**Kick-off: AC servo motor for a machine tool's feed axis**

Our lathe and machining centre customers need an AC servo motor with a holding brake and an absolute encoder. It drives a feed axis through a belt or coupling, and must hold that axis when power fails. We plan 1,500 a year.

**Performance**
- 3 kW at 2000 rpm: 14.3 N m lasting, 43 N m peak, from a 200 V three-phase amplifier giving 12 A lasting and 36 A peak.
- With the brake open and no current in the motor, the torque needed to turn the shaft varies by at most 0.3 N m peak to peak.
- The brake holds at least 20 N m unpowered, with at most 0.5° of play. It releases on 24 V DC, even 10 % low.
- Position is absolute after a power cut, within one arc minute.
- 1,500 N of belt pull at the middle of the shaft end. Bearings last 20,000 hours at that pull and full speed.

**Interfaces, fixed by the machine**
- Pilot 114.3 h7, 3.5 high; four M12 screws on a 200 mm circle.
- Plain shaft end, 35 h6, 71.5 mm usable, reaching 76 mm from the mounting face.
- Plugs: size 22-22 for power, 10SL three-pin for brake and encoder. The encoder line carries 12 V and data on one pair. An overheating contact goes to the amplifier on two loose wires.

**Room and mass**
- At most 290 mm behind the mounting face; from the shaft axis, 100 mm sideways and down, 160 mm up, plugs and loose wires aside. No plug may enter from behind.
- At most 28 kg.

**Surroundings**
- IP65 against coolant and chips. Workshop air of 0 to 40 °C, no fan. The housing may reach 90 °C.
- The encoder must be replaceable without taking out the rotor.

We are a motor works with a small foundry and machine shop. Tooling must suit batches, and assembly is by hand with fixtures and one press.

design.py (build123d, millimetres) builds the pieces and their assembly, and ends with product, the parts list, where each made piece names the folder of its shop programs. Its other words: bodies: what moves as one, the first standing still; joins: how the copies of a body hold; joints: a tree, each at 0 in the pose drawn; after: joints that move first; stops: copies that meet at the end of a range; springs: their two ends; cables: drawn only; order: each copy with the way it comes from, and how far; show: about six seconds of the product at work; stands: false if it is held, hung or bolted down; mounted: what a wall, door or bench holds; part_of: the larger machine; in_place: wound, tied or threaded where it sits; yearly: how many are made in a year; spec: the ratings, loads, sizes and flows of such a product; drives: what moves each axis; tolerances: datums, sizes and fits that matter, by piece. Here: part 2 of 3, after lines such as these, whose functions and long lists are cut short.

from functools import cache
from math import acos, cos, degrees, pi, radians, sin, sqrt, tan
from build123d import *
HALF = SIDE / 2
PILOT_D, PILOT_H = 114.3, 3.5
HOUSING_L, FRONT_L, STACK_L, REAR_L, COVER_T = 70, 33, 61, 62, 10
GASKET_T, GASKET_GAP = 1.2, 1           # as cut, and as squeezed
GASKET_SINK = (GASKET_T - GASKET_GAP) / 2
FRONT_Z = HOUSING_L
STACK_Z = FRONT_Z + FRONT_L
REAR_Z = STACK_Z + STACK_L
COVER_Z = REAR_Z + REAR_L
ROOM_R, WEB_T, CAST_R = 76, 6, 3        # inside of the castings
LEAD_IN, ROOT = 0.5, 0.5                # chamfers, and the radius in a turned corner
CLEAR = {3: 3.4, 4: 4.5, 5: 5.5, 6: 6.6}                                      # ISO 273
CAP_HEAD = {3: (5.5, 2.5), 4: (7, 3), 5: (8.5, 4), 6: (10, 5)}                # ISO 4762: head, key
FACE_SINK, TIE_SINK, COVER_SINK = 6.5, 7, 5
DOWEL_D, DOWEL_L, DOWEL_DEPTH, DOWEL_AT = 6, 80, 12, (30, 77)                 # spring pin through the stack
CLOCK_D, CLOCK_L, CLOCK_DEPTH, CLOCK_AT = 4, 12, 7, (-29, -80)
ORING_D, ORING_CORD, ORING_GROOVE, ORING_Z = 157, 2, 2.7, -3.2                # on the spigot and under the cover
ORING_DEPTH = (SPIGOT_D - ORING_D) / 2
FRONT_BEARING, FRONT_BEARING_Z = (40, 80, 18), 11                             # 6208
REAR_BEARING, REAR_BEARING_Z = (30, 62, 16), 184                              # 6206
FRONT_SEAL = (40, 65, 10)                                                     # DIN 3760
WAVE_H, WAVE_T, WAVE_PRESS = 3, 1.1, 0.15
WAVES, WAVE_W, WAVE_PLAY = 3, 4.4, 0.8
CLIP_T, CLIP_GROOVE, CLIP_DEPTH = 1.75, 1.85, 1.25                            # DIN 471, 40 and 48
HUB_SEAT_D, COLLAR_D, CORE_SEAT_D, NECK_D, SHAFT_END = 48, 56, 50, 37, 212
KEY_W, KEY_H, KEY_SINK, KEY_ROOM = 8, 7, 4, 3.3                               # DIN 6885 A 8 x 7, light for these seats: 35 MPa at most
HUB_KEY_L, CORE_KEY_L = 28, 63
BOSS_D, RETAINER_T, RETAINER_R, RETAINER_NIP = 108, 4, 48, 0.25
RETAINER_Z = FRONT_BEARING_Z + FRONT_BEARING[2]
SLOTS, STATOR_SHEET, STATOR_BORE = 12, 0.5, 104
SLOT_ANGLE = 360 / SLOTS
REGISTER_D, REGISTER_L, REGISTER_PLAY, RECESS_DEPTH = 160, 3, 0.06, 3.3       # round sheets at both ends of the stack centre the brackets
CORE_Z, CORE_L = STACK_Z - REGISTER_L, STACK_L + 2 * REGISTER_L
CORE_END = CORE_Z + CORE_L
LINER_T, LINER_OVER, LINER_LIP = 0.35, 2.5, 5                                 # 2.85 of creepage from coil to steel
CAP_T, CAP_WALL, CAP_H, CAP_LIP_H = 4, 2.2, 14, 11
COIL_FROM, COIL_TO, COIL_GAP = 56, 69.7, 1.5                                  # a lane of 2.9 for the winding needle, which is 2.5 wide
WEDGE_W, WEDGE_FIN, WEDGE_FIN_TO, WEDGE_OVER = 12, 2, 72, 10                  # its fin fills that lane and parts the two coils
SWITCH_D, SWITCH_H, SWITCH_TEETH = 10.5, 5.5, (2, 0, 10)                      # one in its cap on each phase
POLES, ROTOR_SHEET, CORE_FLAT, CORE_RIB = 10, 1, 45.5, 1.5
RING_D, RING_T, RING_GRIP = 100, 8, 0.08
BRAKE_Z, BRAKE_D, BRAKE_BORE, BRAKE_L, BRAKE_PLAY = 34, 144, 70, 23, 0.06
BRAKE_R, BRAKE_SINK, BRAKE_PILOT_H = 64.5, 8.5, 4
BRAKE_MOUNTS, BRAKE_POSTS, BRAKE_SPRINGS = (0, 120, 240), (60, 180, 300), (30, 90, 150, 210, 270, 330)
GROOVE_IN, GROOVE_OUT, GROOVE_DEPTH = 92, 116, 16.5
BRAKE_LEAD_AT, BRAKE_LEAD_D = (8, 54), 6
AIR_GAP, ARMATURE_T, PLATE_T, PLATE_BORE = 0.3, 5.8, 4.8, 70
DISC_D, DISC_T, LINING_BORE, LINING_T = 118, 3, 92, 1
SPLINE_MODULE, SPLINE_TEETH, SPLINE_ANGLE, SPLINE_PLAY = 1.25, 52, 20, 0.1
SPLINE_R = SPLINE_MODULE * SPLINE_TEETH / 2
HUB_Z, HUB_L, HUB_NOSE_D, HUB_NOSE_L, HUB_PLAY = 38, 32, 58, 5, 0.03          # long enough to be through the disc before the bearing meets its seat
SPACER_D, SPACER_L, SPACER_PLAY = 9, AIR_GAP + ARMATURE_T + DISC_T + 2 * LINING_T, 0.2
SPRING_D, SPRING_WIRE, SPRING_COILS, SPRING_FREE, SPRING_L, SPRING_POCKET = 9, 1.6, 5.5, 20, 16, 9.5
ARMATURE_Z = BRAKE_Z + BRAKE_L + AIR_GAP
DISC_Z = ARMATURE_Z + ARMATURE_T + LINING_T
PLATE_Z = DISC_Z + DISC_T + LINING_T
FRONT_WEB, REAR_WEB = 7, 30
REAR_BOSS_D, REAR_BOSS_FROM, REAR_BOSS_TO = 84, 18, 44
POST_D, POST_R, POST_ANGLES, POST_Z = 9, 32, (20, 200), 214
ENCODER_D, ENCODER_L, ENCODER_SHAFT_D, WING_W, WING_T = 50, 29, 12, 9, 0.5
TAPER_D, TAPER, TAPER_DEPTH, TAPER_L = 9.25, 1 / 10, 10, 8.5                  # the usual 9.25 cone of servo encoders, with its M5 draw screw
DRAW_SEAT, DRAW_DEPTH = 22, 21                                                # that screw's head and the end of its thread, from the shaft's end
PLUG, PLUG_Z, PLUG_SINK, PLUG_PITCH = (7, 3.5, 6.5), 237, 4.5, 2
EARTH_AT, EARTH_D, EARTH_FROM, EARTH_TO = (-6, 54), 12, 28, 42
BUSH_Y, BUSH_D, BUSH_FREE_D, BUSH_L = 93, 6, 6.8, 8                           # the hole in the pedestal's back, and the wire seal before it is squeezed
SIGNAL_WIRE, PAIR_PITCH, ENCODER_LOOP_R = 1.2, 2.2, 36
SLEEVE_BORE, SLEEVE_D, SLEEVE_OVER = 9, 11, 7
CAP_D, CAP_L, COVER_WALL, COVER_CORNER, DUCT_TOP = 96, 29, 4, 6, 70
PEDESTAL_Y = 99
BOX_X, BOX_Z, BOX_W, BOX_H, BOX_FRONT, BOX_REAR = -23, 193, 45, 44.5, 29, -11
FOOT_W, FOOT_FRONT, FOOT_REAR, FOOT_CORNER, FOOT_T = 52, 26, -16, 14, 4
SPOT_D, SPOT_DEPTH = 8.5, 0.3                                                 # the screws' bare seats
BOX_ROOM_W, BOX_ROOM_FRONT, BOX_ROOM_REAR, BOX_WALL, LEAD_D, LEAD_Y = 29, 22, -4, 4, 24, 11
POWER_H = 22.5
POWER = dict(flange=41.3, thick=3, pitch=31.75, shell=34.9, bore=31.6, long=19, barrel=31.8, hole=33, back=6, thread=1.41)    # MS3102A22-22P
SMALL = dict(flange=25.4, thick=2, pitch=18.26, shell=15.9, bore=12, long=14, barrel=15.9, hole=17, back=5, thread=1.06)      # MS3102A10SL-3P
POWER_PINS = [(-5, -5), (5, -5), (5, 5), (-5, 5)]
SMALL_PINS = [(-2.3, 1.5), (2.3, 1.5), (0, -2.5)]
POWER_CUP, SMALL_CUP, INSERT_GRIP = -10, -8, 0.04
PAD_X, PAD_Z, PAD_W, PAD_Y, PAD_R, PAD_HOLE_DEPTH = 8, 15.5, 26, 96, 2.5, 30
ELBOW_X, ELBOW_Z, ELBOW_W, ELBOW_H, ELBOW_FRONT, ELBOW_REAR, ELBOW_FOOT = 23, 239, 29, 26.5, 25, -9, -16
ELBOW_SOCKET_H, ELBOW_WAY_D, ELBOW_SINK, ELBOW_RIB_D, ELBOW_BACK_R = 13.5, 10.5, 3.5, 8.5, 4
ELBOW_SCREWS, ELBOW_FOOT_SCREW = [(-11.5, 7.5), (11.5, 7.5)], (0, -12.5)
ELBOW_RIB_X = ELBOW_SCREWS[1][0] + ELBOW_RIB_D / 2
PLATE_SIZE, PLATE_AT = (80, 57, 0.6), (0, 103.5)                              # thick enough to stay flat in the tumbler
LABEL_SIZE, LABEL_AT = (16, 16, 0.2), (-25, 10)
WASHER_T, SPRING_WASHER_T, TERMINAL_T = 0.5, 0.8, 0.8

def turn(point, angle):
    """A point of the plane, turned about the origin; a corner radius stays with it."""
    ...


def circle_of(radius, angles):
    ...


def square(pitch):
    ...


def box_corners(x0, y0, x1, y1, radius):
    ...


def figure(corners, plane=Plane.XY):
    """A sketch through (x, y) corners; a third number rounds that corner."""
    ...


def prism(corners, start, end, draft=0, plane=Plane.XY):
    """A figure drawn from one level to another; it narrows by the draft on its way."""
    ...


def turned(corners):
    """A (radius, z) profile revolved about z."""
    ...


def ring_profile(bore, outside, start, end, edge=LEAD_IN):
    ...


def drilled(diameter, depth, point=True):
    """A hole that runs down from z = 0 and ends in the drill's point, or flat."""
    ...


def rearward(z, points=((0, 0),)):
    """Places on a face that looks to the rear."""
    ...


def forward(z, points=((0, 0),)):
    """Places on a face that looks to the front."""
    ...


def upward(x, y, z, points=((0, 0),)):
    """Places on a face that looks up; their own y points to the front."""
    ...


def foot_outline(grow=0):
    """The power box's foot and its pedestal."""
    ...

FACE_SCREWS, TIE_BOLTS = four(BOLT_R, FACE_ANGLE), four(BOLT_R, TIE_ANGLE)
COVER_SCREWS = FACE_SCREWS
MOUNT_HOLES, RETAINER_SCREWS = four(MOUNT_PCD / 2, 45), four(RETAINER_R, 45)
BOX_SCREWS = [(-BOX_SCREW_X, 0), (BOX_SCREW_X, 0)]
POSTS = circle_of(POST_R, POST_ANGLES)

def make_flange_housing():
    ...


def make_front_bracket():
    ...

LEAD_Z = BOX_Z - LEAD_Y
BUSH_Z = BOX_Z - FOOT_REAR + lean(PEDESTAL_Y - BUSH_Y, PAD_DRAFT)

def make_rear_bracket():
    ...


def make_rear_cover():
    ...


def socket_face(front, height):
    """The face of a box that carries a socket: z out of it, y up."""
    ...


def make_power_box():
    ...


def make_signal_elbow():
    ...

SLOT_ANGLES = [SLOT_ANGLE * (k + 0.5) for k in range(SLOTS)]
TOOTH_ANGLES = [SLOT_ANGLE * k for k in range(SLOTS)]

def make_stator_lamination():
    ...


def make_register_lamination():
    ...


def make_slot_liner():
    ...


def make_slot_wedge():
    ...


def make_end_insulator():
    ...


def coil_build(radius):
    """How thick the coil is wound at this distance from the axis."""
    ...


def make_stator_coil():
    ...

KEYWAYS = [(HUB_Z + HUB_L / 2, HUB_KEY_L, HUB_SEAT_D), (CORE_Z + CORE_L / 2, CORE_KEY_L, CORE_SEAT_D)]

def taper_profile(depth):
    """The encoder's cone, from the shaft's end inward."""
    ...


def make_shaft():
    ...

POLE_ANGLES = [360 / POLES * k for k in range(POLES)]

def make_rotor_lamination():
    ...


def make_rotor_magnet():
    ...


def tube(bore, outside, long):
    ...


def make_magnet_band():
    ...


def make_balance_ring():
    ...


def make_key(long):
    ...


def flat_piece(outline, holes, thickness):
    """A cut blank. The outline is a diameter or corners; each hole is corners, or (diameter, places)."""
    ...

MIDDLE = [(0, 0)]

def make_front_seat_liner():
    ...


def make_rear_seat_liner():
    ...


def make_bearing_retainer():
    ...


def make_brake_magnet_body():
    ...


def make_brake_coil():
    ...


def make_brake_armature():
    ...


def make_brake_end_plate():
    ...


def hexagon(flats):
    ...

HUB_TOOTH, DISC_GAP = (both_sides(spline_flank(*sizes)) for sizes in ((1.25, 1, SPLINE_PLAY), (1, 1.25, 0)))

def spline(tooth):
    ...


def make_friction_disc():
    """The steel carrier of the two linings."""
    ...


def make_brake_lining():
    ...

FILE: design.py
def hub_profile(beyond=0):
    """Its nose is a cone that centres the disc; cone and chamfer may run on beyond the tips."""
    i, o = HUB_SEAT_D / 2, SPLINE_R + SPLINE_MODULE
    nose = HUB_NOSE_L * (1 + beyond / (o - HUB_NOSE_D / 2))
    return [(i + LEAD_IN, 0), (HUB_NOSE_D / 2, 0), (o + beyond, nose), (o + beyond, HUB_L - LEAD_IN - beyond), (o - LEAD_IN, HUB_L),
            (i + LEAD_IN, HUB_L), (i, HUB_L - LEAD_IN), (i, LEAD_IN)]


def make_brake_hub():
    with BuildPart() as part:
        extrude(spline(HUB_TOOTH), HUB_L)
        add(turned(hub_profile(LEAD_IN)), mode=Mode.INTERSECT)
        with BuildSketch():
            Rectangle(KEY_W, HUB_SEAT_D / 2 + KEY_ROOM, align=(Align.CENTER, Align.MIN))
        extrude(amount=HUB_L, mode=Mode.SUBTRACT)
    return part.part


def make_brake_spacer():
    return turned(ring_profile(CLEAR[5] - 0.3, SPACER_D - SPACER_PLAY, 0, SPACER_L, 0.2))


def make_brake_spring():
    return tube(SPRING_D - 2 * SPRING_WIRE, SPRING_D, SPRING_L)


# ================================================================ gaskets and plates: outline, holes, thickness
def socket_gasket(size):
    w = size["flange"] / 2
    return box_corners(-w, -w, w, w, 3), [(size["hole"], MIDDLE), (CLEAR[3], square(size["pitch"]))], GASKET_T


def plate_blank(size, radius):
    return box_corners(-size[0] / 2, -size[1] / 2, size[0] / 2, size[1] / 2, radius), [], size[2]


BLANKS = {
    "box gasket": (foot_outline(), [(LEAD_D, [(0, LEAD_Y)]), (CLEAR[4], BOX_SCREWS)], GASKET_T),
    "elbow gasket": (box_corners(-ELBOW_RIB_X, ELBOW_FOOT, ELBOW_RIB_X, ELBOW_Z - COVER_Z, 2), [(SLEEVE_D, MIDDLE), (CLEAR[3], ELBOW_SCREWS + [ELBOW_FOOT_SCREW])], GASKET_T),
    "power socket gasket": socket_gasket(POWER),
    "small socket gasket": socket_gasket(SMALL),
    "rating plate": plate_blank(PLATE_SIZE, 1),
    "warning label": plate_blank(LABEL_SIZE, 0.5),
}


def make_box_gasket():
    return flat_piece(*BLANKS["box gasket"])


def make_elbow_gasket():
    return flat_piece(*BLANKS["elbow gasket"])


def make_power_socket_gasket():
    return flat_piece(*BLANKS["power socket gasket"])


def make_small_socket_gasket():
    return flat_piece(*BLANKS["small socket gasket"])


def make_rating_plate():
    return flat_piece(*BLANKS["rating plate"])


def make_warning_label():
    return flat_piece(*BLANKS["warning label"])


# ================================================================ bought parts
def shank(size, long, start=0):
    tip = 0.12 * size
    return [(0, -long), (size / 2 - tip, -long), (size / 2, tip - long), (size / 2, start)]


def make_cap_screw(size, long):
    head, key = CAP_HEAD[size]
    with BuildPart() as part:
        add(turned([*shank(size, long), (head / 2, 0), (head / 2, 0.9 * size), (0.45 * head, size), (0, size)]))
        extrude(figure(hexagon(key), Plane.XY.offset(size)), -0.55 * size, mode=Mode.SUBTRACT)
    return part.part


def make_pan_screw(size, long):
    head, high = {3: (5.6, 2.4), 4: (8, 3.1)}[size]
    with BuildPart() as part:
        add(turned([*shank(size, long), (head / 2, 0), (head / 2, high, 0.55 * high), (0, high)]))
        with BuildSketch(Plane.XY.offset(high)):
            Rectangle(size, 0.25 * size)
            Rectangle(0.25 * size, size)
        extrude(amount=-0.6 * high, mode=Mode.SUBTRACT)
    return part.part


def make_button_screw(long):
    """ISO 7380 M5."""
    with BuildPart() as part:
        add(turned([*shank(5, long), (4.75, 0), (4.75, 2.75, 2.4), (0, 2.75)]))
        extrude(figure(hexagon(3), Plane.XY.offset(2.75)), -2, mode=Mode.SUBTRACT)
    return part.part


def make_countersunk_screw(long):
    with BuildPart() as part:
        add(turned([*shank(4, long, -2.48), (4.48, 0), (0, 0)]))
        extrude(figure(hexagon(2.5)), -1.76, mode=Mode.SUBTRACT)
    return part.part


def make_washer():
    return tube(3.2, 7, WASHER_T)


def make_lock_washer():
    return tube(4.3, 8, WASHER_T)


def make_spring_washer():
    with BuildPart() as part:
        add(tube(3.1, 6.2, SPRING_WASHER_T))
        Box(0.4, 4, SPRING_WASHER_T, align=(Align.CENTER, Align.MIN, Align.MIN), mode=Mode.SUBTRACT)
    return part.part


def make_spring_pin(diameter, long):
    """As it sits in its hole, with the slot nearly shut."""
    with BuildPart() as part:
        add(turned(ring_profile(0.6 * diameter, diameter, 0, long)))
        Box(0.6, diameter, long, align=(Align.CENTER, Align.MIN, Align.MIN), mode=Mode.SUBTRACT)
    return part.part


def make_dowel(diameter, long):
    r, edge = diameter / 2, diameter / 10
    return turned([(0, 0), (r - edge, 0), (r, edge), (r, long - edge), (r - edge, long), (0, long)])


def race(bore, outside, wide):
    """The room that the balls and their cage sweep."""
    with BuildPart() as part:
        with Locations((0, 0, wide / 2)):
            Torus((bore + outside) / 4, 0.155 * (outside - bore))
    return part.part


def make_inner_ring(bore, outside, wide):
    """With its balls and cage, which turn with it"""
    land, count = bore / 2 + 0.15 * (outside - bore), 9
    with BuildPart() as part:
        add(turned([(bore / 2, 0, 1), (land, 0), (land, wide), (bore / 2, wide, 1)]))
        with Locations([Rot(0, 0, 360 / count * k) * Pos((bore + outside) / 4, 0, wide / 2) for k in range(count)]):
            Sphere(0.155 * (outside - bore) - 0.03)
        with Locations((0, 0, wide / 2 - 0.75)):
            add(tube((bore + outside) / 2 - 4, (bore + outside) / 2 + 4, 1.5))
    return part.part


def make_outer_ring(bore, outside, wide):
    """With its two sunk seals."""
    lip, land = bore / 2 + 0.15 * (outside - bore) + 0.05, outside / 2 - 0.15 * (outside - bore)
    with BuildPart() as part:
        add(turned([(lip, 0.6), (land, 0.6), (land, 0), (outside / 2, 0, 1), (outside / 2, wide, 1), (land, wide), (land, wide - 0.6), (lip, wide - 0.6),
                    (lip, wide - 1.6), (land, wide - 1.6), (land, 1.6), (lip, 1.6)]))
        add(race(bore, outside, wide), mode=Mode.SUBTRACT)
    return part.part


def make_lip_seal(bore, outside, wide):
    """The back stands on z = 0; the open side shows the lip with its garter spring."""
    i, o = bore / 2, outside / 2
    lip = min(4.5, (o - i) * 0.42)
    return turned([(i + 0.6, 0), (o, 0, 0.8), (o, wide, 0.4), (o - 0.2 * (o - i), wide, 0.4), (o - 0.2 * (o - i), 2, 0.6), (i + lip - 1.2, 2, 0.4), (i + lip - 1.2, wide - 4),
                   (i + lip, wide - 3, 0.6), (i + lip, wide - 0.8, 0.6), (i + 1.4, wide - 0.8, 0.3), (i - 0.15, wide - 2.6), (i + 0.6, wide - 4.5)])


def make_circlip(shaft):
    inner = shaft / 2 - CLIP_DEPTH
    with BuildPart() as part:
        with BuildSketch():
            with Locations((0, 0.9)):
                Circle(inner + 3.6)
            with Locations([(x, -inner - 3) for x in (-4, 4)]):
                Circle(3)
                Circle(1.25, mode=Mode.SUBTRACT)
            Circle(inner, mode=Mode.SUBTRACT)
            Rectangle(2.4, shaft, align=(Align.CENTER, Align.MAX), mode=Mode.SUBTRACT)
        extrude(amount=CLIP_T)
    return part.part


def make_wave_spring():
    """One open turn of flat wire; it is drawn a little into both faces that it presses."""
    rise, middle = WAVE_H - WAVE_T + 2 * WAVE_PRESS, (REAR_BEARING[1] - WAVE_PLAY - WAVE_W) / 2
    with BuildPart() as part:
        for angle in range(0, 346, 15):
            with BuildSketch(Plane.XZ.rotated((0, 0, angle))):
                with Locations((middle, WAVE_H / 2 + rise / 2 * cos(radians(WAVES * angle)))):
                    Rectangle(WAVE_W, WAVE_T)
        loft()
    return part.part


def make_o_ring():
    with BuildPart() as part:
        Torus((ORING_D + ORING_CORD) / 2, ORING_CORD / 2)
    return part.part


def make_disc(diameter, high):
    return turned([(0, 0), (diameter / 2, 0, 0.2), (diameter / 2, high, 0.2), (0, high)])


def make_wire_seal():
    """Squeezed in its hole, it shuts on both wires and takes their pull."""
    r = BUSH_FREE_D / 2
    with BuildPart() as part:
        add(turned([(0, -BUSH_L), (r - 0.6, -BUSH_L), (r, 1 - BUSH_L), (r, 0), (r + 0.8, 0), (r + 0.8, 1.2, 0.6), (0, 1.2)]))
        with Locations(rearward(1.2, [(-PAIR_PITCH / 2, 0), (PAIR_PITCH / 2, 0)])):
            add(drilled(SIGNAL_WIRE, BUSH_L + 1.2), mode=Mode.SUBTRACT)
    return part.part


def make_sleeve():
    """It lines the leads' way from the cover's duct into the elbow."""
    return tube(SLEEVE_BORE, SLEEVE_D, PEDESTAL_Y - DUCT_TOP + GASKET_GAP + SLEEVE_OVER + 1)


def make_socket_shell(size):
    """The flange's back is z = 0; the plug's thread is drawn as plain rings"""
    r, bore, thick, w, pitch = size["shell"] / 2, size["bore"] / 2, size["thick"], size["flange"] / 2, size["thread"]
    top = thick + size["long"]
    crests = [p for k in range(9, 0, -1) for p in ((r, top - k * pitch - 0.85 * pitch), (r - 0.35 * pitch, top - k * pitch - 0.45 * pitch), (r, top - k * pitch - 0.05 * pitch))]
    outside = [(r, thick), *crests, (r, top - 0.6), (r - 0.6, top), (bore, top)]
    with BuildPart() as part:
        add(flat_piece(box_corners(-w, -w, w, w, 3.5), [(2 * insert_radius(size), MIDDLE), (CLEAR[3], square(size["pitch"]))], thick))
        seat = insert_radius(size)
        add(turned([(seat, -size["back"]), (size["barrel"] / 2, -size["back"]), (size["barrel"] / 2, 0), *outside, *([(bore, thick), (seat, thick)] if seat < bore else [])]))
        with Locations((0, bore, thick + 4)):      # the key that lets the plug in one way only
            Box(2, 0.08 * bore + 0.8, size["long"] - 5, align=(Align.CENTER, Align.CENTER, Align.MIN))
    return part.part


def insert_radius(size):
    return min(size["bore"], size["barrel"] - 3) / 2


def make_socket_insert(size, pins, pin_d, proud):
    with BuildPart() as part:
        with BuildSketch(Plane.XY.offset(-size["back"])):
            Circle(insert_radius(size) + INSERT_GRIP / 2)
            with Locations(pins):
                Circle((pin_d - INSERT_GRIP) / 2, mode=Mode.SUBTRACT)
        extrude(amount=size["back"] + size["thick"] + proud)
    return part.part


def make_contact_pin(diameter, cup, tip):
    return turned([(0, cup), (diameter / 2, cup), (diameter / 2, tip, 0.45 * diameter), (0, tip)])


def make_surge_diode():
    """DO-201, upright under the brake socket, on two of its solder cups."""
    low, high, y = SMALL_CUP - 12, SMALL_CUP - 2.5, 5
    with BuildPart() as part:
        with Locations((0, y, low)):
            add(make_disc(5.2, high - low))
        for (pin_x, pin_y), z in zip(SMALL_PINS, (high, low - 1)):
            add(prism([(pin_x - 0.5, pin_y + 0.8), (pin_x + 0.5, pin_y + 0.8), (0.5, y + 0.5), (-0.5, y + 0.5)], z, z + 1))
            with Locations((pin_x, pin_y + 1.3, z)):
                Box(1, 1, SMALL_CUP + 2 - z, align=(Align.CENTER, Align.CENTER, Align.MIN))
    return part.part


def make_ring_terminal():
    with BuildPart() as part:
        with BuildSketch():
            Circle(4.75)
            Rectangle(5, 10, align=(Align.CENTER, Align.MIN))
            Circle(2.15, mode=Mode.SUBTRACT)
        extrude(amount=TERMINAL_T)
        with Locations((0, 9.5, 2.7)):
            Cylinder(2.7, 6, rotation=(90, 0, 0))
    return part.part


ENCODER_SOCKET = upward(0, ENCODER_D / 2 - PLUG_SINK, PLUG_Z)[0]


def make_encoder_plug():
    with BuildPart() as part:
        Box(*PLUG, align=(Align.CENTER, Align.CENTER, Align.MIN))
        Box(0.4 * PLUG[0], 0.65 * PLUG[1], PLUG[2], align=(Align.CENTER, Align.MIN, Align.MIN))      # its key
    return part.part


def make_encoder_body():
    """It rides on its own bearings; two spring wings on z = 0 keep it from turning and give way along the axis."""
    r, bore = ENCODER_D / 2, ENCODER_SHAFT_D / 2 + 0.05
    with BuildPart() as part:
        with BuildSketch():
            SlotCenterToCenter(2 * POST_R, WING_W, rotation=POST_ANGLES[0])
            Circle(bore, mode=Mode.SUBTRACT)
            with Locations(POSTS):
                Circle(CLEAR[3] / 2, mode=Mode.SUBTRACT)
        extrude(amount=WING_T)
        add(turned([(bore, 0), (r / 2, 0), (r / 2, 2), (r, 2, 0.5), (r, ENCODER_L, 1.5), (bore, ENCODER_L)]))
        add(Pos(0, 0, -POST_Z) * ENCODER_SOCKET * make_encoder_plug(), mode=Mode.SUBTRACT)
    return part.part


def make_encoder_shaft():
    """Hollow for its draw screw; z = 0 is the end of the motor's shaft."""
    r, bore, collar = ENCODER_SHAFT_D / 2, CLEAR[5] / 2, POST_Z - SHAFT_END - 1
    mouth, tip = taper_profile(TAPER_L)
    return turned([(bore, -TAPER_L), tip, mouth, (mouth[0], collar), (r, collar), (r, DRAW_SEAT), (bore, DRAW_SEAT)])


# ================================================================ where things stand
MOTOR = Location(Plane((0, 0, HALF), x_dir=(-1, 0, 0), z_dir=(0, 1, 0)))
BOX = upward(BOX_X, PEDESTAL_Y + GASKET_GAP, BOX_Z)[0]
ELBOW = upward(ELBOW_X, PEDESTAL_Y + GASKET_GAP, ELBOW_Z)[0]
POWER_SOCKET = BOX * socket_face(BOX_FRONT + GASKET_GAP, POWER_H)
SIGNAL_SOCKET = ELBOW * socket_face(ELBOW_FRONT + GASKET_GAP, ELBOW_SOCKET_H)
BRAKE_SOCKET = upward(PAD_X, PAD_Y + GASKET_GAP, PAD_Z)[0]
UNDER = Pos(0, 0, -GASKET_GAP - GASKET_SINK)            # a gasket, from the face that it lies under
COIL_MIDDLE = (COIL_FROM + COIL_TO) / 2


def coil_end(radius):
    return CORE_END + CAP_T + coil_build(radius)


SWITCHES = [Rot(0, 0, TOOTH_ANGLES[k]) * Pos(COIL_MIDDLE, 0, coil_end(COIL_MIDDLE)) * Rot(0, -SLOT_ANGLE / 2, 0) for k in SWITCH_TEETH]
EARTH = forward(REAR_Z + EARTH_FROM, [EARTH_AT])[0] * Rot(0, 0, -80)
BOX_SEATS = [BOX * p for p in rearward(FOOT_T - SPOT_DEPTH, BOX_SCREWS)]
SOCKET_SCREWS = [socket * Pos(x, y, size["thick"]) for socket, size in ((POWER_SOCKET, POWER), (BRAKE_SOCKET, SMALL), (SIGNAL_SOCKET, SMALL)) for x, y in square(size["pitch"])]
STATOR_SHEETS, REGISTER_SHEETS, ROTOR_SHEETS = round(STACK_L / STATOR_SHEET), round(REGISTER_L / STATOR_SHEET), round(CORE_L / ROTOR_SHEET)


def at(z):
    return MOTOR * Pos(0, 0, z)


def copies(piece, places):
    return [MOTOR * place * piece for place in places]


def around(z, angles):
    return [Rot(0, 0, a) * Pos(0, 0, z) for a in angles]


if __name__ == "__main__":
    assembly = Compound(children=[
        at(0) * make_flange_housing(),  # Flange housing-1
        at(FRONT_Z) * make_front_bracket(),  # Front bracket-1
        at(REAR_Z) * make_rear_bracket(),  # Rear bracket-1
        at(COVER_Z) * make_rear_cover(),  # Rear cover-1
        *copies(make_o_ring(), rearward(FRONT_Z + ORING_Z) + rearward(COVER_Z - ORING_DEPTH / 2)),  # Housing O-ring
        *copies(make_cap_screw(6, 80), forward(FACE_SINK, FACE_SCREWS)),  # Face screw
        *copies(make_cap_screw(6, 130), rearward(REAR_Z + REAR_L - TIE_SINK, TIE_BOLTS)),  # Tie bolt
        *copies(make_cap_screw(5, 16), rearward(COVER_Z + COVER_T - COVER_SINK, COVER_SCREWS)),  # Cover screw
        *copies(make_spring_pin(DOWEL_D, DOWEL_L), rearward(STACK_Z + (STACK_L - DOWEL_L) / 2, [DOWEL_AT])),  # Stack dowel
        *copies(make_dowel(CLOCK_D, CLOCK_L), rearward(FRONT_Z - CLOCK_L / 2, [CLOCK_AT])),  # Housing dowel
        *copies(make_stator_lamination(), [Pos(0, 0, STACK_Z + k * STATOR_SHEET) for k in range(STATOR_SHEETS)]),  # Stator lamination
        *copies(make_register_lamination(), [Pos(0, 0, z + k * STATOR_SHEET) for z in (CORE_Z, REAR_Z) for k in range(REGISTER_SHEETS)]),  # Register lamination
        *copies(make_slot_liner(), around(CORE_Z - LINER_OVER, SLOT_ANGLES)),  # Slot liner
        *copies(make_slot_wedge(), around(CORE_Z - WEDGE_OVER, SLOT_ANGLES)),  # Slot wedge
        *copies(make_end_insulator(), forward(CORE_Z) + rearward(CORE_END)),  # End insulator
        *copies(make_stator_coil(), around(CORE_Z + CORE_L / 2, TOOTH_ANGLES)),  # Stator coil
        *copies(make_disc(SWITCH_D, SWITCH_H), SWITCHES),  # Thermal switch
        at(0) * make_shaft(),  # Shaft-1
        *copies(make_rotor_lamination(), [Pos(0, 0, CORE_Z + k * ROTOR_SHEET) for k in range(ROTOR_SHEETS)]),  # Rotor lamination
        *copies(make_rotor_magnet(), around(CORE_Z, POLE_ANGLES)),  # Rotor magnet
        at(CORE_Z) * make_magnet_band(),  # Magnet band-1
        *copies(make_balance_ring(), rearward(CORE_Z - RING_T) + rearward(CORE_END)),  # Balance ring
        at(KEYWAYS[1][0]) * Pos(0, CORE_SEAT_D / 2 - KEY_SINK) * make_key(CORE_KEY_L),  # Core key-1
        at(KEYWAYS[0][0]) * Pos(0, HUB_SEAT_D / 2 - KEY_SINK) * make_key(HUB_KEY_L),  # Hub key-1
        at(FRONT_BEARING_Z) * make_front_seat_liner(),  # Front seat liner-1
        at(REAR_Z + REAR_BOSS_FROM) * make_rear_seat_liner(),  # Rear seat liner-1
        at(FRONT_BEARING_Z) * make_inner_ring(*FRONT_BEARING),  # Front bearing inner ring-1
        at(FRONT_BEARING_Z) * make_outer_ring(*FRONT_BEARING),  # Front bearing outer ring-1
        at(REAR_BEARING_Z) * make_inner_ring(*REAR_BEARING),  # Rear bearing inner ring-1
        at(REAR_BEARING_Z) * make_outer_ring(*REAR_BEARING),  # Rear bearing outer ring-1
        at(REAR_BEARING_Z + REAR_BEARING[2]) * make_wave_spring(),  # Wave spring-1
        at(FRONT_BEARING_Z - CLIP_T) * make_circlip(FRONT_BEARING[0]),  # Bearing circlip-1
        at(HUB_Z - CLIP_T) * make_circlip(HUB_SEAT_D),  # Hub circlip-1
        at(RETAINER_Z) * make_bearing_retainer(),  # Bearing retainer-1
        *copies(make_countersunk_screw(12), rearward(RETAINER_Z + RETAINER_T - 0.12, RETAINER_SCREWS)),  # Retainer screw, thread lock
        *copies(make_lip_seal(*FRONT_SEAL), forward(FRONT_SEAL[2] - PILOT_H)),  # Oil seal
        at(BRAKE_Z) * make_brake_magnet_body(),  # Brake magnet body-1
        at(BRAKE_Z + BRAKE_L - GROOVE_DEPTH) * make_brake_coil(),  # Brake coil-1
        at(ARMATURE_Z) * make_brake_armature(),  # Brake armature-1
        at(DISC_Z) * make_friction_disc(),  # Friction disc-1
        *copies(make_brake_lining(), rearward(DISC_Z - LINING_T) + rearward(DISC_Z + DISC_T)),  # Brake lining
        at(PLATE_Z) * make_brake_end_plate(),  # Brake end plate-1
        at(HUB_Z) * make_brake_hub(),  # Brake hub-1
        *copies(make_brake_spacer(), rearward(BRAKE_Z + BRAKE_L, circle_of(BRAKE_R, BRAKE_POSTS))),  # Brake spacer
        *copies(make_brake_spring(), rearward(ARMATURE_Z - SPRING_L, circle_of(BRAKE_R, BRAKE_SPRINGS))),  # Brake spring
        *copies(make_cap_screw(5, 25), rearward(BRAKE_Z + BRAKE_L - BRAKE_SINK, circle_of(BRAKE_R, BRAKE_MOUNTS))),  # Brake screw, thread lock
        *copies(make_button_screw(25), rearward(PLATE_Z + PLATE_T, circle_of(BRAKE_R, BRAKE_POSTS))),  # End plate screw, thread lock
        at(POST_Z) * make_encoder_body(),  # Encoder body-1
        at(SHAFT_END) * make_encoder_shaft(),  # Encoder shaft-1
        at(SHAFT_END + DRAW_SEAT) * make_cap_screw(5, 40),  # Encoder draw screw, thread lock-1
        *copies(make_pan_screw(3, 6), rearward(POST_Z + WING_T, POSTS)),  # Encoder wing screw, thread lock
        MOTOR * ENCODER_SOCKET * make_encoder_plug(),  # Encoder plug-1
        MOTOR * EARTH * make_ring_terminal(),  # Earth terminal-1
        MOTOR * EARTH * Pos(0, 0, TERMINAL_T) * make_lock_washer(),  # Earth lock washer-1
        MOTOR * EARTH * Pos(0, 0, TERMINAL_T + WASHER_T) * make_pan_screw(4, 8),  # Earth screw-1
        *copies(make_wire_seal(), rearward(BUSH_Z, [(BOX_X, BUSH_Y)])),  # Wire seal
        *copies(make_sleeve(), upward(ELBOW_X, DUCT_TOP - 1, ELBOW_Z)),  # Lead sleeve
        MOTOR * BOX * make_power_box(),  # Power box-1
        MOTOR * BOX * UNDER * make_box_gasket(),  # Box gasket-1
        *copies(make_lock_washer(), BOX_SEATS),  # Box lock washer
        *copies(make_cap_screw(4, 12), [p * Pos(0, 0, WASHER_T) for p in BOX_SEATS]),  # Box screw, thread lock
        MOTOR * POWER_SOCKET * make_socket_shell(POWER),  # Power socket shell-1
        MOTOR * POWER_SOCKET * make_socket_insert(POWER, POWER_PINS, 3.6, 0),  # Power socket insert-1
        *copies(make_contact_pin(3.6, POWER_CUP, 20), [POWER_SOCKET * Pos(*p) for p in POWER_PINS]),  # Power pin
        MOTOR * POWER_SOCKET * UNDER * make_power_socket_gasket(),  # Power socket gasket-1
        MOTOR * ELBOW * make_signal_elbow(),  # Signal elbow-1
        MOTOR * ELBOW * UNDER * make_elbow_gasket(),  # Elbow gasket-1
        *copies(make_cap_screw(3, 30), [ELBOW * p for p in rearward(ELBOW_H - ELBOW_SINK, ELBOW_SCREWS)]),  # Elbow screw, thread lock
        MOTOR * ELBOW * Pos(*ELBOW_FOOT_SCREW, ELBOW_SINK) * make_cap_screw(3, 10),  # Elbow foot screw, thread lock-1
        *copies(make_socket_shell(SMALL), [BRAKE_SOCKET, SIGNAL_SOCKET]),  # Small socket shell
        *copies(make_socket_insert(SMALL, SMALL_PINS, 1.6, 3.5), [BRAKE_SOCKET, SIGNAL_SOCKET]),  # Small socket insert
        *copies(make_contact_pin(1.6, SMALL_CUP, 12.5), [socket * Pos(*p) for socket in (BRAKE_SOCKET, SIGNAL_SOCKET) for p in SMALL_PINS]),  # Small pin
        *copies(make_small_socket_gasket(), [BRAKE_SOCKET * UNDER, SIGNAL_SOCKET * UNDER]),  # Small socket gasket
        MOTOR * BRAKE_SOCKET * make_surge_diode(),  # Surge diode-1
        *copies(make_washer(), SOCKET_SCREWS),  # Socket washer
        *copies(make_spring_washer(), [p * Pos(0, 0, WASHER_T) for p in SOCKET_SCREWS]),  # Socket spring washer
        *copies(make_pan_screw(3, 10), [p * Pos(0, 0, WASHER_T + SPRING_WASHER_T) for p in SOCKET_SCREWS]),  # Socket screw, thread lock
        *copies(make_rating_plate(), upward(PLATE_AT[0], HALF, PLATE_AT[1])),  # Rating plate
        *copies(make_warning_label(), upward(LABEL_AT[0], HALF, LABEL_AT[1])),  # Warning label
    ])


# ================================================================ wiring
def world(x, y, z):
    return [round(-x, 2), round(z, 2), round(y + HALF, 2)]


def spot(place, x, y, z):
    return tuple((place * Pos(x, y, z)).position)

def wire(diameter, colour, points):
    """Points in the motor frame: (x, y, z), or ((x, y, z), direction)."""
    places = [p[0] if len(p) == 2 else p for p in points]
    through = []
    for k, p in enumerate(points):
        a, b = places[max(k - 1, 0)], places[min(k + 1, len(places) - 1)]
        way = Vector(p[1] if len(p) == 2 else Vector(b) - Vector(a)).normalized()
        through.append(["frame", world(*places[k]), [round(-way.X, 3), round(way.Z, 3), round(way.Y, 3)]])
    return {"d": diameter, "finish": colour, "through": through}


def on_arc(radius, angle, z, way=1):
    return (*turn((radius, 0), angle), z), (*turn((0, way), angle), 0)


def arc(radius, start, end, z):
    """Points round the axis, 35 degrees apart at most."""
    count = int(abs(end - start) // 35) + 1
    return [on_arc(radius, start + (end - start) * k / count, z, 1 if end > start else -1) for k in range(count + 1)]


def hairpin(outer, inner, angle, z, way=1):
    """The turn at the far end of a loop of slack."""
    middle = (outer + inner) / 2
    apex = angle + way * degrees((outer - inner) / 2 / middle)
    return [((*turn((middle, 0), apex), z), (*turn((-1, 0), apex), 0)), on_arc(inner, angle, z, -way)]


def coil_link(first, last, radius, z):
    """Winding wire in a sleeve, from one coil's rear end turn to another's."""
    start, end, foot = first * SLOT_ANGLE + 7, last * SLOT_ANGLE - 7, min(max(radius, COIL_FROM + 1), COIL_TO - 2)
    middle = arc(radius, start + 10, end - 10, z) if last - first > 1 else [on_arc(radius, (start + end) / 2, z)]
    return wire(2, "#b5651d plastic", [on_arc(foot, start, coil_end(foot)), *middle, on_arc(foot, end, coil_end(foot))])


UP, DOWN, BACK = (0, 1, 0), (0, -1, 0), (0, 0, 1)
LINK_Z, LOOP_Z = CORE_END + CAP_H + 1.5, REAR_Z + REAR_WEB - 5     # the links lie on the end insulator's wall, the loops of slack before the web
PHASE_LINKS = {4: (71.5, LINK_Z), 6: (74, LINK_Z), 8: (72.8, LINK_Z + 2.5)}     # the first tooth of W, U and V, and the way to its twin opposite


def power_lead(colour, pin, radius, *rest):
    """From its solder cup down through the pedestal, as far as the circle that it goes on along."""
    x, y, z = spot(POWER_SOCKET, *pin, POWER_CUP)
    bend = 11 if pin[1] < 0 else 15.5
    return wire(3.4, colour, [((x, y, z), BACK), ((x, y - bend, z + bend), DOWN), ((x, radius + 1, z + bend), DOWN), *rest])


def phase_lead(colour, pin, radius, tooth):
    """It runs past its coil and back: 70 mm of slack, so that the socket is soldered outside its box."""
    angle = TOOTH_ANGLES[tooth] + 5
    return power_lead(colour, pin, radius, *arc(radius, 128, angle + 35, LOOP_Z), *hairpin(radius, radius - 20, angle + 35, LOOP_Z), on_arc(COIL_MIDDLE, angle, coil_end(COIL_MIDDLE) + 1.2, -1))


def earth_lead(pin):
    mouth = spot(EARTH, 0, 12.5, 2.7)
    return power_lead("green plastic", pin, 70, *arc(70, 90, 50, LOOP_Z), *hairpin(70, 50, 50, LOOP_Z, -1), (mouth, tuple(Vector(spot(EARTH, 0, 0, 2.7)) - Vector(mouth))))


def brake_lead(colour, pin):
    """A loop between two ribs lets the socket be soldered above its pad."""
    x, y, z = spot(BRAKE_SOCKET, *pin, SMALL_CUP)
    end_x, end_y, loop_z = BRAKE_LEAD_AT[0] - pin[0] / 2, BRAKE_LEAD_AT[1] + 1.5, z + 6 + pin[0] / 2
    return wire(1.4, colour, [((x, y, z), DOWN), ((x, ROOM_R - 2, z + 4), DOWN), *arc(69, 90, 105, loop_z), *hairpin(69, 59, 105, loop_z), on_arc(58, 90, loop_z + 1, -1),
                              ((end_x, end_y + 0.5, RETAINER_Z), BACK), ((end_x, end_y, BRAKE_Z + BRAKE_L - GROOVE_DEPTH), BACK)])


def encoder_lead(colour, pin, k):
    """One turn round the encoder is the slack that lets the cover come off far enough to pull the plug."""
    x, y, z = spot(SIGNAL_SOCKET, *pin, SMALL_CUP)
    duct_z, loop_z = ELBOW_Z + 1.3 * k, ELBOW_Z + 5 + 1.5 * k
    return wire(SIGNAL_WIRE, colour, [((x, y, z), BACK), ((x, y, duct_z - 5), BACK), ((x, y - 5, duct_z), DOWN), ((x, DUCT_TOP - 6, duct_z), DOWN), ((x, ENCODER_LOOP_R, loop_z), DOWN),
                                      *arc(ENCODER_LOOP_R, 15, -245, loop_z), (spot(ENCODER_SOCKET, k * PLUG_PITCH, 0, PLUG[2]), DOWN)])


def switch_wire(first, last):
    """From one thermal switch to the next."""
    start, end = (spot(SWITCHES[k], 0, y, SWITCH_H) for k, y in ((first, -2), (last, 2)))
    return wire(SIGNAL_WIRE, "white plastic", [start, on_arc(COIL_MIDDLE, TOOTH_ANGLES[SWITCH_TEETH[first]] - SLOT_ANGLE, start[2] + 1, -1), end])


def thermal_lead(colour, side):
    """From an end of the switches' chain up the pedestal and out of its back; outside, the pair is twisted."""
    x, way_z, switch = BOX_X + side * PAIR_PITCH / 2, LEAD_Z, 0 if side > 0 else -1
    start = (TOOTH_ANGLES[SWITCH_TEETH[switch]] + 180) % 360 - 180
    inside = [spot(SWITCHES[switch], -2, 0, SWITCH_H), *arc(COIL_FROM + 2 + side, start + 12, 92, way_z + 4), ((x, ROOM_R - 10, way_z), UP), ((x, BUSH_Y - 5, way_z), UP),
              ((x, BUSH_Y, way_z + 5), BACK), ((x, BUSH_Y, BUSH_Z + 2), BACK)]
    lay = Spline((BOX_X, BUSH_Y + 5, BUSH_Z + 7), (-8, 117, 212), (8, 139, 209), (2, 161, 209), (-7, 176, 209))
    twisted = [tuple(lay @ (k / 24) + Vector(cos(radians(45 * k)), 0, sin(radians(45 * k))) * 0.9 * side) for k in range(25)]
    return wire(SIGNAL_WIRE, colour, inside + twisted)


def names(piece, count, first=1):
    return [f"{piece}-{k}" for k in range(first, first + count)]


def made(material, finish, **more):
    return {"material": material, "finish": finish, **more}


def bought(name, finish, **more):
    return {"bought": name, "finish": finish, **more}


def put(what, way, travel):
    return {"put": [what] if isinstance(what, str) else what, "from": way, "travel": travel}


def one_by_one(what, way, travel):
    return [put(name, way, travel) for name in what]


def socket_screws(first, way):
    """The steps that screw a socket down."""
    return [put(names(piece, 4, first), way, 30) for piece in ("Socket washer", "Socket spring washer", "Socket screw, thread lock")]


def drawing(datums, features):
    return {"general": "ISO 2768-mK", "datums": [list(point) for point in datums], "features": features}


def fit(diameter, z, size, **more):
    return {"at": [diameter / 2, 0, z], "size": size, **more}


def level(radius, z, band):
    return {"at": [radius, 0, z], "place": band}


def hole(place, z, diameter, zone):
    return {"at": [*place, z], "d": diameter, "position": zone}


PAINT, BLACK_STEEL, OLIVE, BRASSY = "#26282b paint", "blackened steel", "#3d3a22 paint", "brass"
FROM_REAR, FROM_FRONT, FROM_TOP, FROM_BELOW = [0, 1, 0], [0, -1, 0], [0, 0, 1], [0, 0, -1]
SHEETS, CORE = names("Stator lamination", STATOR_SHEETS), names("Rotor lamination", ROTOR_SHEETS)
REGISTERS = names("Register lamination", 2 * REGISTER_SHEETS)
STACK = REGISTERS[:REGISTER_SHEETS] + SHEETS + REGISTERS[REGISTER_SHEETS:]
COILS, MAGNETS, THERMALS = names("Stator coil", SLOTS), names("Rotor magnet", POLES), names("Thermal switch", len(SWITCH_TEETH))
FRONT_BEARING_NAME, REAR_BEARING_NAME = "deep groove ball bearing 6208-2RS C3 40x80x18, polyurea grease", "deep groove ball bearing 6206-2RS C3 30x62x16, polyurea grease"
ENCODER_NAME = ("absolute servo encoder, optical, 23 bits a turn and 4096 turns by gears, 45 arc seconds, 12 V 0.1 A and data on one pair (HIPERFACE DSL), 115 C, "
                "with taper shaft and spring wings for 0.9 of end float")
POWER_NAME, SMALL_NAME = "receptacle MS3102A22-22P, 4 pins, 46 A 500 V", "receptacle MS3102A10SL-3P, 3 pins, 13 A"

MADE = {
    "Flange housing": made("aluminium A356", PAINT),             # flange face, pilot and seats are masked and stay bare
    "Front bracket": made("aluminium A356", PAINT, inside="aluminium"),
    "Rear bracket": made("aluminium A356", PAINT, inside="aluminium"),
    "Rear cover": made("aluminium A356", PAINT, inside="aluminium"),
    "Power box": made("aluminium A356", PAINT),
    "Signal elbow": made("aluminium A356", PAINT),
    "Stator lamination": made("electrical steel M400-50A", PAINT),  # only the stack's outside is painted, after assembly
    "Register lamination": made("electrical steel M400-50A", "steel"),
    "Slot liner": made("PET", "#efe9d8 plastic", flexible=True),    # springs open in its slot; class F: the film is faced with aramid paper
    "Slot wedge": made("PBT-GF30 V0", "#c9a66b plastic"),
    "End insulator": made("PBT-GF30 V0", "#e4d5b0 plastic"),
    "Shaft": made("steel C45", "steel"),
    "Rotor lamination": made("steel DC01", "steel"),
    "Balance ring": made("aluminium 6061-T6", "aluminium"),
    "Front seat liner": made("steel C45", "steel"),
    "Rear seat liner": made("steel C45", "steel"),
    "Bearing retainer": made("structural steel S355", "zinc steel"),
    "Brake magnet body": made("mild steel S235", BLACK_STEEL),
    "Brake armature": made("mild steel S235", BLACK_STEEL),
    "Brake end plate": made("mild steel S235", BLACK_STEEL),
    "Friction disc": made("structural steel S355", BLACK_STEEL),
    "Brake hub": made("steel C45", BLACK_STEEL),
    "Brake spacer": made("free-cutting steel 11SMnPb30", "zinc steel"),
    "Brake spring": made("spring steel", "steel"),
    "Box gasket": made("rubber NBR", "black rubber"),
    "Elbow gasket": made("rubber NBR", "black rubber"),
    "Power socket gasket": made("rubber NBR", "black rubber"),
    "Small socket gasket": made("silicone", "#b4541a rubber"),
    "Rating plate": made("aluminium 5052-H32", "white paint"),
    "Warning label": made("PET", "#f0c090 plastic"),
}
BOUGHT = {
    "Stator coil": bought("enamelled copper winding wire 1.12 mm, class F, 50 turns", "copper", material="copper", grams=86),
    "Brake coil": bought("enamelled copper winding wire 0.5 mm, 500 turns, potted: brake coil 24 V 40 W", "copper", material="copper", grams=310),
    "Brake lining": bought("asbestos-free friction lining ring 118x92x1, friction 0.35 or more to 250 C", "#5a4632 plastic", grams=8),
    "Thermal switch": bought("bimetal thermal switch 130 C, normally closed, 250 V 2.5 A, in an insulating cap, with double insulated leads: reinforced, 3.75 kV", "white plastic", grams=3),
    "Rotor magnet": bought("NdFeB N38UH loaf magnet 27x5x67, crown R32", "nickel", grams=55),
    "Magnet band": bought("glass fibre banding tape with epoxy", "#cfd0a0 plastic", grams=20),
    "Encoder body": bought(ENCODER_NAME, "aluminium", grams=130),
    "Encoder shaft": bought(ENCODER_NAME, "stainless steel", grams=20),
    "Front bearing inner ring": bought(FRONT_BEARING_NAME, "steel", material="bearing steel 100Cr6", grams=120),
    "Front bearing outer ring": bought(FRONT_BEARING_NAME, "steel", material="bearing steel 100Cr6", grams=250),
    "Rear bearing inner ring": bought(REAR_BEARING_NAME, "steel", material="bearing steel 100Cr6", grams=65),
    "Rear bearing outer ring": bought(REAR_BEARING_NAME, "steel", material="bearing steel 100Cr6", grams=135),
    "Wave spring": bought("wave spring washer for a 62 bearing, free 5, 300 N at 3", "steel", material="spring steel", flexible=True),
    "Oil seal": bought("radial shaft seal DIN 3760 A 40x65x10 NBR", "black rubber", material="rubber NBR", grams=32),
    "Housing O-ring": bought("ORING 157x2", "black rubber", material="rubber NBR"),
    "Bearing circlip": bought("circlip DIN 471 40x1.75", BLACK_STEEL, material="spring steel", flexible=True),
    "Hub circlip": bought("circlip DIN 471 48x1.75", BLACK_STEEL, material="spring steel", flexible=True),
    "Core key": bought("parallel key DIN 6885 A 8x7x63", "steel", material="steel C45"),
    "Hub key": bought("parallel key DIN 6885 A 8x7x28", "steel", material="steel C45"),
    "Stack dowel": bought("slotted spring pin ISO 8752 6x80", "steel", material="spring steel"),
    "Housing dowel": bought("ISO2338 4x12", "steel"),
    "Face screw": bought("ISO4762 M6x80", BLACK_STEEL),
    "Tie bolt": bought("ISO4762 M6x130", BLACK_STEEL),
    "Cover screw": bought("ISO4762 M5x16", BLACK_STEEL),
    "Brake screw, thread lock": bought("ISO4762 M5x25", BLACK_STEEL),
    "End plate screw, thread lock": bought("ISO7380 M5x25", BLACK_STEEL),
    "Retainer screw, thread lock": bought("ISO10642 M4x12", BLACK_STEEL),
    "Box screw, thread lock": bought("ISO4762 M4x12", BLACK_STEEL),
    "Elbow screw, thread lock": bought("ISO4762 M3x30", BLACK_STEEL),
    "Elbow foot screw, thread lock": bought("ISO4762 M3x10", BLACK_STEEL),
    "Encoder draw screw, thread lock": bought("ISO4762 M5x40", BLACK_STEEL),
    "Encoder wing screw, thread lock": bought("ISO7045 M3x6", "zinc steel"),
    "Earth screw": bought("ISO7045 M4x8", "zinc steel"),
    "Socket screw, thread lock": bought("ISO7045 M3x10", BRASSY),             # yellow zinc
    "Socket washer": bought("ISO7089 M3", BRASSY),
    "Socket spring washer": bought("spring lock washer DIN 127 B 3", BRASSY, material="spring steel"),              # drawn flat
    "Box lock washer": bought("serrated lock washer DIN 6798 A 4.3", "zinc steel", material="spring steel"),        # drawn flat
    "Earth lock washer": bought("serrated lock washer DIN 6798 A 4.3", "zinc steel", material="spring steel"),      # drawn flat
    "Earth terminal": bought("crimp ring terminal M4, 4 mm2", "tin", material="copper"),
    "Wire seal": bought("two-wire sealing grommet 6.8x8, for wires of 1.2", "black rubber", material="rubber NBR"),
    "Lead sleeve": bought("silicone insulating sleeve 9x11", "white rubber", material="silicone"),
    "Encoder plug": bought("keyed crimp plug for the encoder, 3 poles, 2 mm pitch", "white plastic", material="PA6"),
    "Surge diode": bought("TVS diode 1.5KE47CA, bidirectional, 47 V", "black plastic", grams=1),
    "Power socket shell": bought(POWER_NAME, OLIVE, material="aluminium A380"),
    "Power socket insert": bought(POWER_NAME, "#1c1b14 plastic", material="bakelite"),
    "Power pin": bought(POWER_NAME, "silver", material="brass C360"),
    "Small socket shell": bought(SMALL_NAME, OLIVE, material="aluminium A380"),
    "Small socket insert": bought(SMALL_NAME, "black plastic", material="bakelite"),
    "Small pin": bought(SMALL_NAME, "silver", material="brass C360"),
}

product = {
    "name": "AC servo motor with holding brake, 3 kW 2000 rpm",
    "yearly": 1500,
    "part_of": "feed axis of a CNC machine tool",
    "stands": False,
    "mounted": ["Flange housing-1"],
    "pieces": {**{name: {"folder": name.lower().replace(" ", "_"), **piece} for name, piece in MADE.items()}, **BOUGHT},
    "bodies": {
        "frame": ["Flange housing-1"],
        # the friction disc also floats along its hub, within the air gap
        "rotor": ["Shaft-1", *CORE, *MAGNETS, "Magnet band-1", *names("Balance ring", 2), "Core key-1", "Hub key-1", "Brake hub-1", "Friction disc-1", *names("Brake lining", 2), "Hub circlip-1",
                  "Bearing circlip-1", "Front bearing inner ring-1", "Rear bearing inner ring-1", "Encoder shaft-1", "Encoder draw screw, thread lock-1"],
        "armature": ["Brake armature-1"],
    },
    "joins": [
        # both stacks are bonded with baking varnish on a mandrel, and the winding is dipped and baked
        # sheets are added or left out until the stack is 61 +/- 0.25 between the brackets
        # liners, magnets and band are bonded along all that they lie on; one neighbour is listed
        *[[a, b, "glue"] for stack in (STACK, CORE) for a, b in zip(stack, stack[1:])],
        *[[name, STACK[-1], "glue"] for name in names("Slot liner", SLOTS)], *[[name, coil, "glue"] for name, coil in zip(names("Slot wedge", SLOTS), COILS)],
        ["End insulator-1", STACK[0], "glue"], ["End insulator-2", STACK[-1], "glue"],
        *[[name, "End insulator-2", "tie"] for name in COILS],
        *[[name, COILS[tooth], "glue"] for name, tooth in zip(THERMALS, SWITCH_TEETH)],
        *[[name, CORE[0], "glue"] for name in MAGNETS], ["Magnet band-1", MAGNETS[0], "glue"],
        [CORE[0], "Shaft-1", "glue"],           # retaining compound along the whole bore takes up the play of seat and key; listed for one sheet
        [SHEETS[0], "Front bracket-1", "glue"], [SHEETS[-1], "Rear bracket-1", "glue"],        # liquid gasket, which only seals: the tie bolts hold
        *[[name, "Shaft-1", "press"] for name in ("Balance ring-1", "Balance ring-2", "Front bearing inner ring-1", "Rear bearing inner ring-1")],
        ["Front seat liner-1", "Flange housing-1", "press"], ["Rear seat liner-1", "Rear bracket-1", "press"],
        # the seal's rubber skin, the m6 dowel and the spring pin are oversize as sold, and drawn at their nominal size
        ["Oil seal-1", "Flange housing-1", "press"], ["Housing dowel-1", "Front bracket-1", "press"],
        # the spring pin bites the bare edge of every sheet and both brackets: it clocks them, and earths the stack
        *[["Stack dowel-1", name, "press"] for name in (SHEETS[0], "Front bracket-1", "Rear bracket-1")],
        ["Brake coil-1", "Brake magnet body-1", "glue"],
        *[[name, "Friction disc-1", "glue"] for name in names("Brake lining", 2)],      # bonded hot, then ground to 5 +/- 0.03 over both
        ["Encoder plug-1", "Encoder body-1", "press"],
        # the sockets come with their inserts and pins pressed in
        *[[f"{size} socket insert-{k}", f"{size} socket shell-{k}", "press"] for size, k in (("Power", 1), ("Small", 1), ("Small", 2))],
        *[[name, "Power socket insert-1", "press"] for name in names("Power pin", 4)],
        *[[name, f"Small socket insert-{k // 3 + 1}", "press"] for k, name in enumerate(names("Small pin", 6))],
        ["Surge diode-1", "Small pin-1", "solder"], ["Surge diode-1", "Small pin-2", "solder"],
        ["Wire seal-1", "Rear bracket-1", "press"], ["Lead sleeve-1", "Rear cover-1", "press"],
        ["Rating plate-1", "Front bracket-1", "glue"], ["Warning label-1", "Flange housing-1", "glue"],
    ],
    "joints": [
        # six springs close the brake with 720 N, for 26 N m, with 0.4 degrees of backlash; hot and at 21.6 V the coil pulls 1600 N, and still opens a gap worn to 0.65
        {"name": "brake", "type": "slide", "on": "frame", "moves": "armature", "at": world(0, 0, ARMATURE_Z), "axis": FROM_FRONT, "range": [0, AIR_GAP]},
        {"name": "shaft", "type": "hinge", "on": "frame", "moves": "rotor", "at": world(0, 0, FRONT_BEARING_Z + FRONT_BEARING[2] / 2), "axis": FROM_REAR, "after": {"brake": AIR_GAP}},
    ],
    "stops": [{"joint": "brake", "at": 0, "between": ["Brake armature-1", "Brake lining-1"]}, {"joint": "brake", "at": AIR_GAP, "between": ["Brake armature-1", "Brake magnet body-1"]}],
    "springs": [{"copy": f"Brake spring-{k}", "from": ["frame", world(x, y, ARMATURE_Z - SPRING_L)], "to": ["armature", world(x, y, ARMATURE_Z)]}
                for k, (x, y) in enumerate(circle_of(BRAKE_R, BRAKE_SPRINGS), 1)],
    # 1.2 N m an ampere; 149 V of back EMF at 2000 rpm, and 190 V at peak torque
    "drives": [{"joint": "shaft", "by": [SHEETS[0], MAGNETS[0]], "rated": 14.3, "peak": 43, "speed": 12000, "brake": True}],
    # Supply, all from the amplifier and relay in the machine's cabinet, which also holds the fuses and the overcurrent trip:
    #   200 V three-phase, 12 A lasting and 36 A peak: power socket, three glass-braided 3.5 mm2 leads; a phase is two pairs of coils in parallel, with two star points
    #     the fourth pin is earth, on its own screw; from there the spring pin bonds the stack, and serrated washers on bare seats the box, into which the conductive shell is screwed
    #   24 V 1.7 A on pins A and B of the brake socket: two leads potted into the brake coil, with the surge diode across it; the emergency stop opens this relay and disables the amplifier
    #   12 V 0.1 A with the serial data on pins A and C of the signal socket, and the screen on B: three leads, keyed plug, encoder
    #     the brake's plug on this socket finds no return through the encoder, so swapped cables do no harm
    #   24 V 10 mA to the amplifier's alarm input: the twisted pair, three thermal switches in series
    "cables": [
        phase_lead("black plastic", POWER_PINS[0], 65.5, 4), phase_lead("red plastic", POWER_PINS[1], 69, 6), phase_lead("white plastic", POWER_PINS[2], 72.5, 8), earth_lead(POWER_PINS[3]),
        *[coil_link(first, first + 1, 67, coil_end(67) + 1.5) for first in range(0, SLOTS, 2)],
        *[coil_link(first, first + SLOTS // 2, *way) for first, way in PHASE_LINKS.items()],
        *[coil_link(first, first + 2, COIL_FROM - 1.5, coil_end(COIL_FROM) + 2.5) for first in (5, 7, 11, 1)],
        brake_lead("red plastic", SMALL_PINS[0]), brake_lead("black plastic", SMALL_PINS[1]),
        encoder_lead("red plastic", SMALL_PINS[0], -1), encoder_lead("black plastic", SMALL_PINS[2], 0), encoder_lead("grey plastic", SMALL_PINS[1], 1),
        thermal_lead("#e0813a plastic", 1), switch_wire(0, 1), switch_wire(1, 2), thermal_lead("#4f94c8 plastic", -1),
    ],
    "order": [
        {"group": "brake socket", "steps": [
            {"put": ["Small socket shell-1", "Small socket insert-1", *names("Small pin", 3)]}, put("Surge diode-1", FROM_BELOW, 10)]},
        {"group": "brake magnet", "steps": [{"put": ["Brake magnet body-1"]}, put("Brake coil-1", FROM_REAR, 20)]},
        {"group": "disc", "steps": [{"put": ["Friction disc-1"]}, put("Brake lining-1", FROM_FRONT, 5), put("Brake lining-2", FROM_REAR, 5)]},
        # a splined mandrel centres the disc while the end plate is screwed down; the springs then keep it there
        {"group": "flange", "steps": [
            {"put": ["Flange housing-1"]}, put("Front seat liner-1", FROM_REAR, 65), put(["Front bearing inner ring-1", "Front bearing outer ring-1"], FROM_REAR, 65), put("Bearing retainer-1", FROM_REAR, 45),
            put(names("Retainer screw, thread lock", 4), FROM_REAR, 55), put("@brake magnet", FROM_REAR, 40), put(names("Brake screw, thread lock", 3), FROM_REAR, 50),
            put(names("Brake spring", 6), FROM_REAR, 35), put(names("Brake spacer", 3), FROM_REAR, 20), put("Brake armature-1", FROM_REAR, 20), put("@disc", FROM_REAR, 15),
            put("Brake end plate-1", FROM_REAR, 10), put(names("End plate screw, thread lock", 3), FROM_REAR, 30),
            put("Small socket gasket-1", FROM_TOP, 10), put("@brake socket", FROM_TOP, 30), *socket_screws(5, FROM_TOP)]},
        {"group": "front bracket", "steps": [{"put": ["Front bracket-1"]}, put("Housing dowel-1", FROM_FRONT, 20), put("Housing O-ring-1", FROM_FRONT, 15)]},
        {"group": "rotor", "steps": [
            {"put": ["Shaft-1"]}, put("Balance ring-1", FROM_REAR, 125), put("Core key-1", FROM_TOP, 15), *[put(name, FROM_REAR, SHAFT_END + 1 - CORE_Z - k * ROTOR_SHEET) for k, name in enumerate(CORE)],
            *[put(name, [-x, 0, y], 8) for name, (x, y) in zip(MAGNETS, circle_of(1, POLE_ANGLES))], {"put": ["Magnet band-1"], "in_place": "wound"}, put("Balance ring-2", FROM_REAR, 55),
            put(["Rear bearing inner ring-1", "Rear bearing outer ring-1"], FROM_REAR, 35),
            # once balanced, the rotor stands upright with the shaft's rear end on the anvil, so the front bearing's press goes through the shaft alone
            # the front bracket waits on a ring of that nest, until the face screws draw its spigot home
            put("@front bracket", FROM_FRONT, 185), put("Hub key-1", FROM_TOP, 12), put("Brake hub-1", FROM_FRONT, 150), put("Hub circlip-1", FROM_FRONT, 130),
            # the seal track guides the bearing from 33 before home, and the hub meets the disc at 27: the shaft is turned until the teeth drop in
            # only from 18.5 on does a tube through the seal's bore press the inner ring home
            put("@flange", FROM_FRONT, 155), put("Bearing circlip-1", FROM_FRONT, 90), put(names("Face screw", 4), FROM_FRONT, 90)]},
        # the signal socket's leads are threaded through elbow and cover on the bench, and then get their plug
        {"group": "cover", "steps": [
            {"put": ["Rear cover-1"]}, put("Lead sleeve-1", FROM_TOP, 35), put("Elbow gasket-1", FROM_TOP, 15), put("Signal elbow-1", FROM_TOP, 15),
            put([*names("Elbow screw, thread lock", 2), "Elbow foot screw, thread lock-1"], FROM_TOP, 40),
            put("Small socket gasket-2", FROM_FRONT, 10), put(["Small socket shell-2", "Small socket insert-2", *names("Small pin", 3, 4)], FROM_FRONT, 15), *socket_screws(9, FROM_FRONT)]},
        {"group": "rear bracket", "steps": [
            {"put": ["Rear bracket-1"]}, put("Rear seat liner-1", FROM_FRONT, 45),
            put("Earth terminal-1", FROM_FRONT, 35), put("Earth lock washer-1", FROM_FRONT, 35), put("Earth screw-1", FROM_FRONT, 40), put("Wave spring-1", FROM_FRONT, 45)]},
        {"put": STACK[:1]}, *one_by_one(STACK[1:], FROM_REAR, 1), put(names("Slot liner", SLOTS), FROM_REAR, 70),
        put("Stack dowel-1", FROM_REAR, 77), put("End insulator-1", FROM_FRONT, 10), put("End insulator-2", FROM_REAR, 10),
        {"put": COILS, "in_place": "wound"}, put(names("Slot wedge", SLOTS), FROM_REAR, 93), put(THERMALS, FROM_REAR, 15),
        # all of the stator's leads go up the open pedestal; the wire seal is slid on over the pair from outside
        put("@rear bracket", FROM_REAR, 25), put("Wire seal-1", FROM_REAR, 25),
        # the magnets pull sideways, so the rotor with its flange goes in between the centres of a fixture, whose quill passes through the rear bracket's throat
        # the rear bearing then slides into its liner, and the front bracket onto the spring pin and the stack; the seal goes on greased, over a thimble
        put("@rotor", FROM_FRONT, 125), put(names("Tie bolt", 4), FROM_REAR, 140), put("Oil seal-1", FROM_FRONT, 90),
        put(["Encoder body-1", "Encoder shaft-1"], FROM_REAR, 30), put("Encoder draw screw, thread lock-1", FROM_REAR, 55), put(names("Encoder wing screw, thread lock", 2), FROM_REAR, 40),
        put("Housing O-ring-2", FROM_REAR, 25), put("Encoder plug-1", FROM_TOP, 10), put("@cover", FROM_REAR, 60), put(names("Cover screw", 4), FROM_REAR, 45),
        put("Box gasket-1", FROM_TOP, 10), put("Power box-1", FROM_TOP, 10), put(names("Box lock washer", 2), FROM_TOP, 45), put(names("Box screw, thread lock", 2), FROM_TOP, 55),
        put("Power socket gasket-1", FROM_FRONT, 10), put(["Power socket shell-1", "Power socket insert-1", *names("Power pin", 4)], FROM_FRONT, 15), *socket_screws(1, FROM_FRONT),
        # last, with the brake open, direct current pulls the rotor to a pole, and that angle is stored in the encoder as its zero
        put(["Rating plate-1", "Warning label-1"], FROM_TOP, 10),
    ],
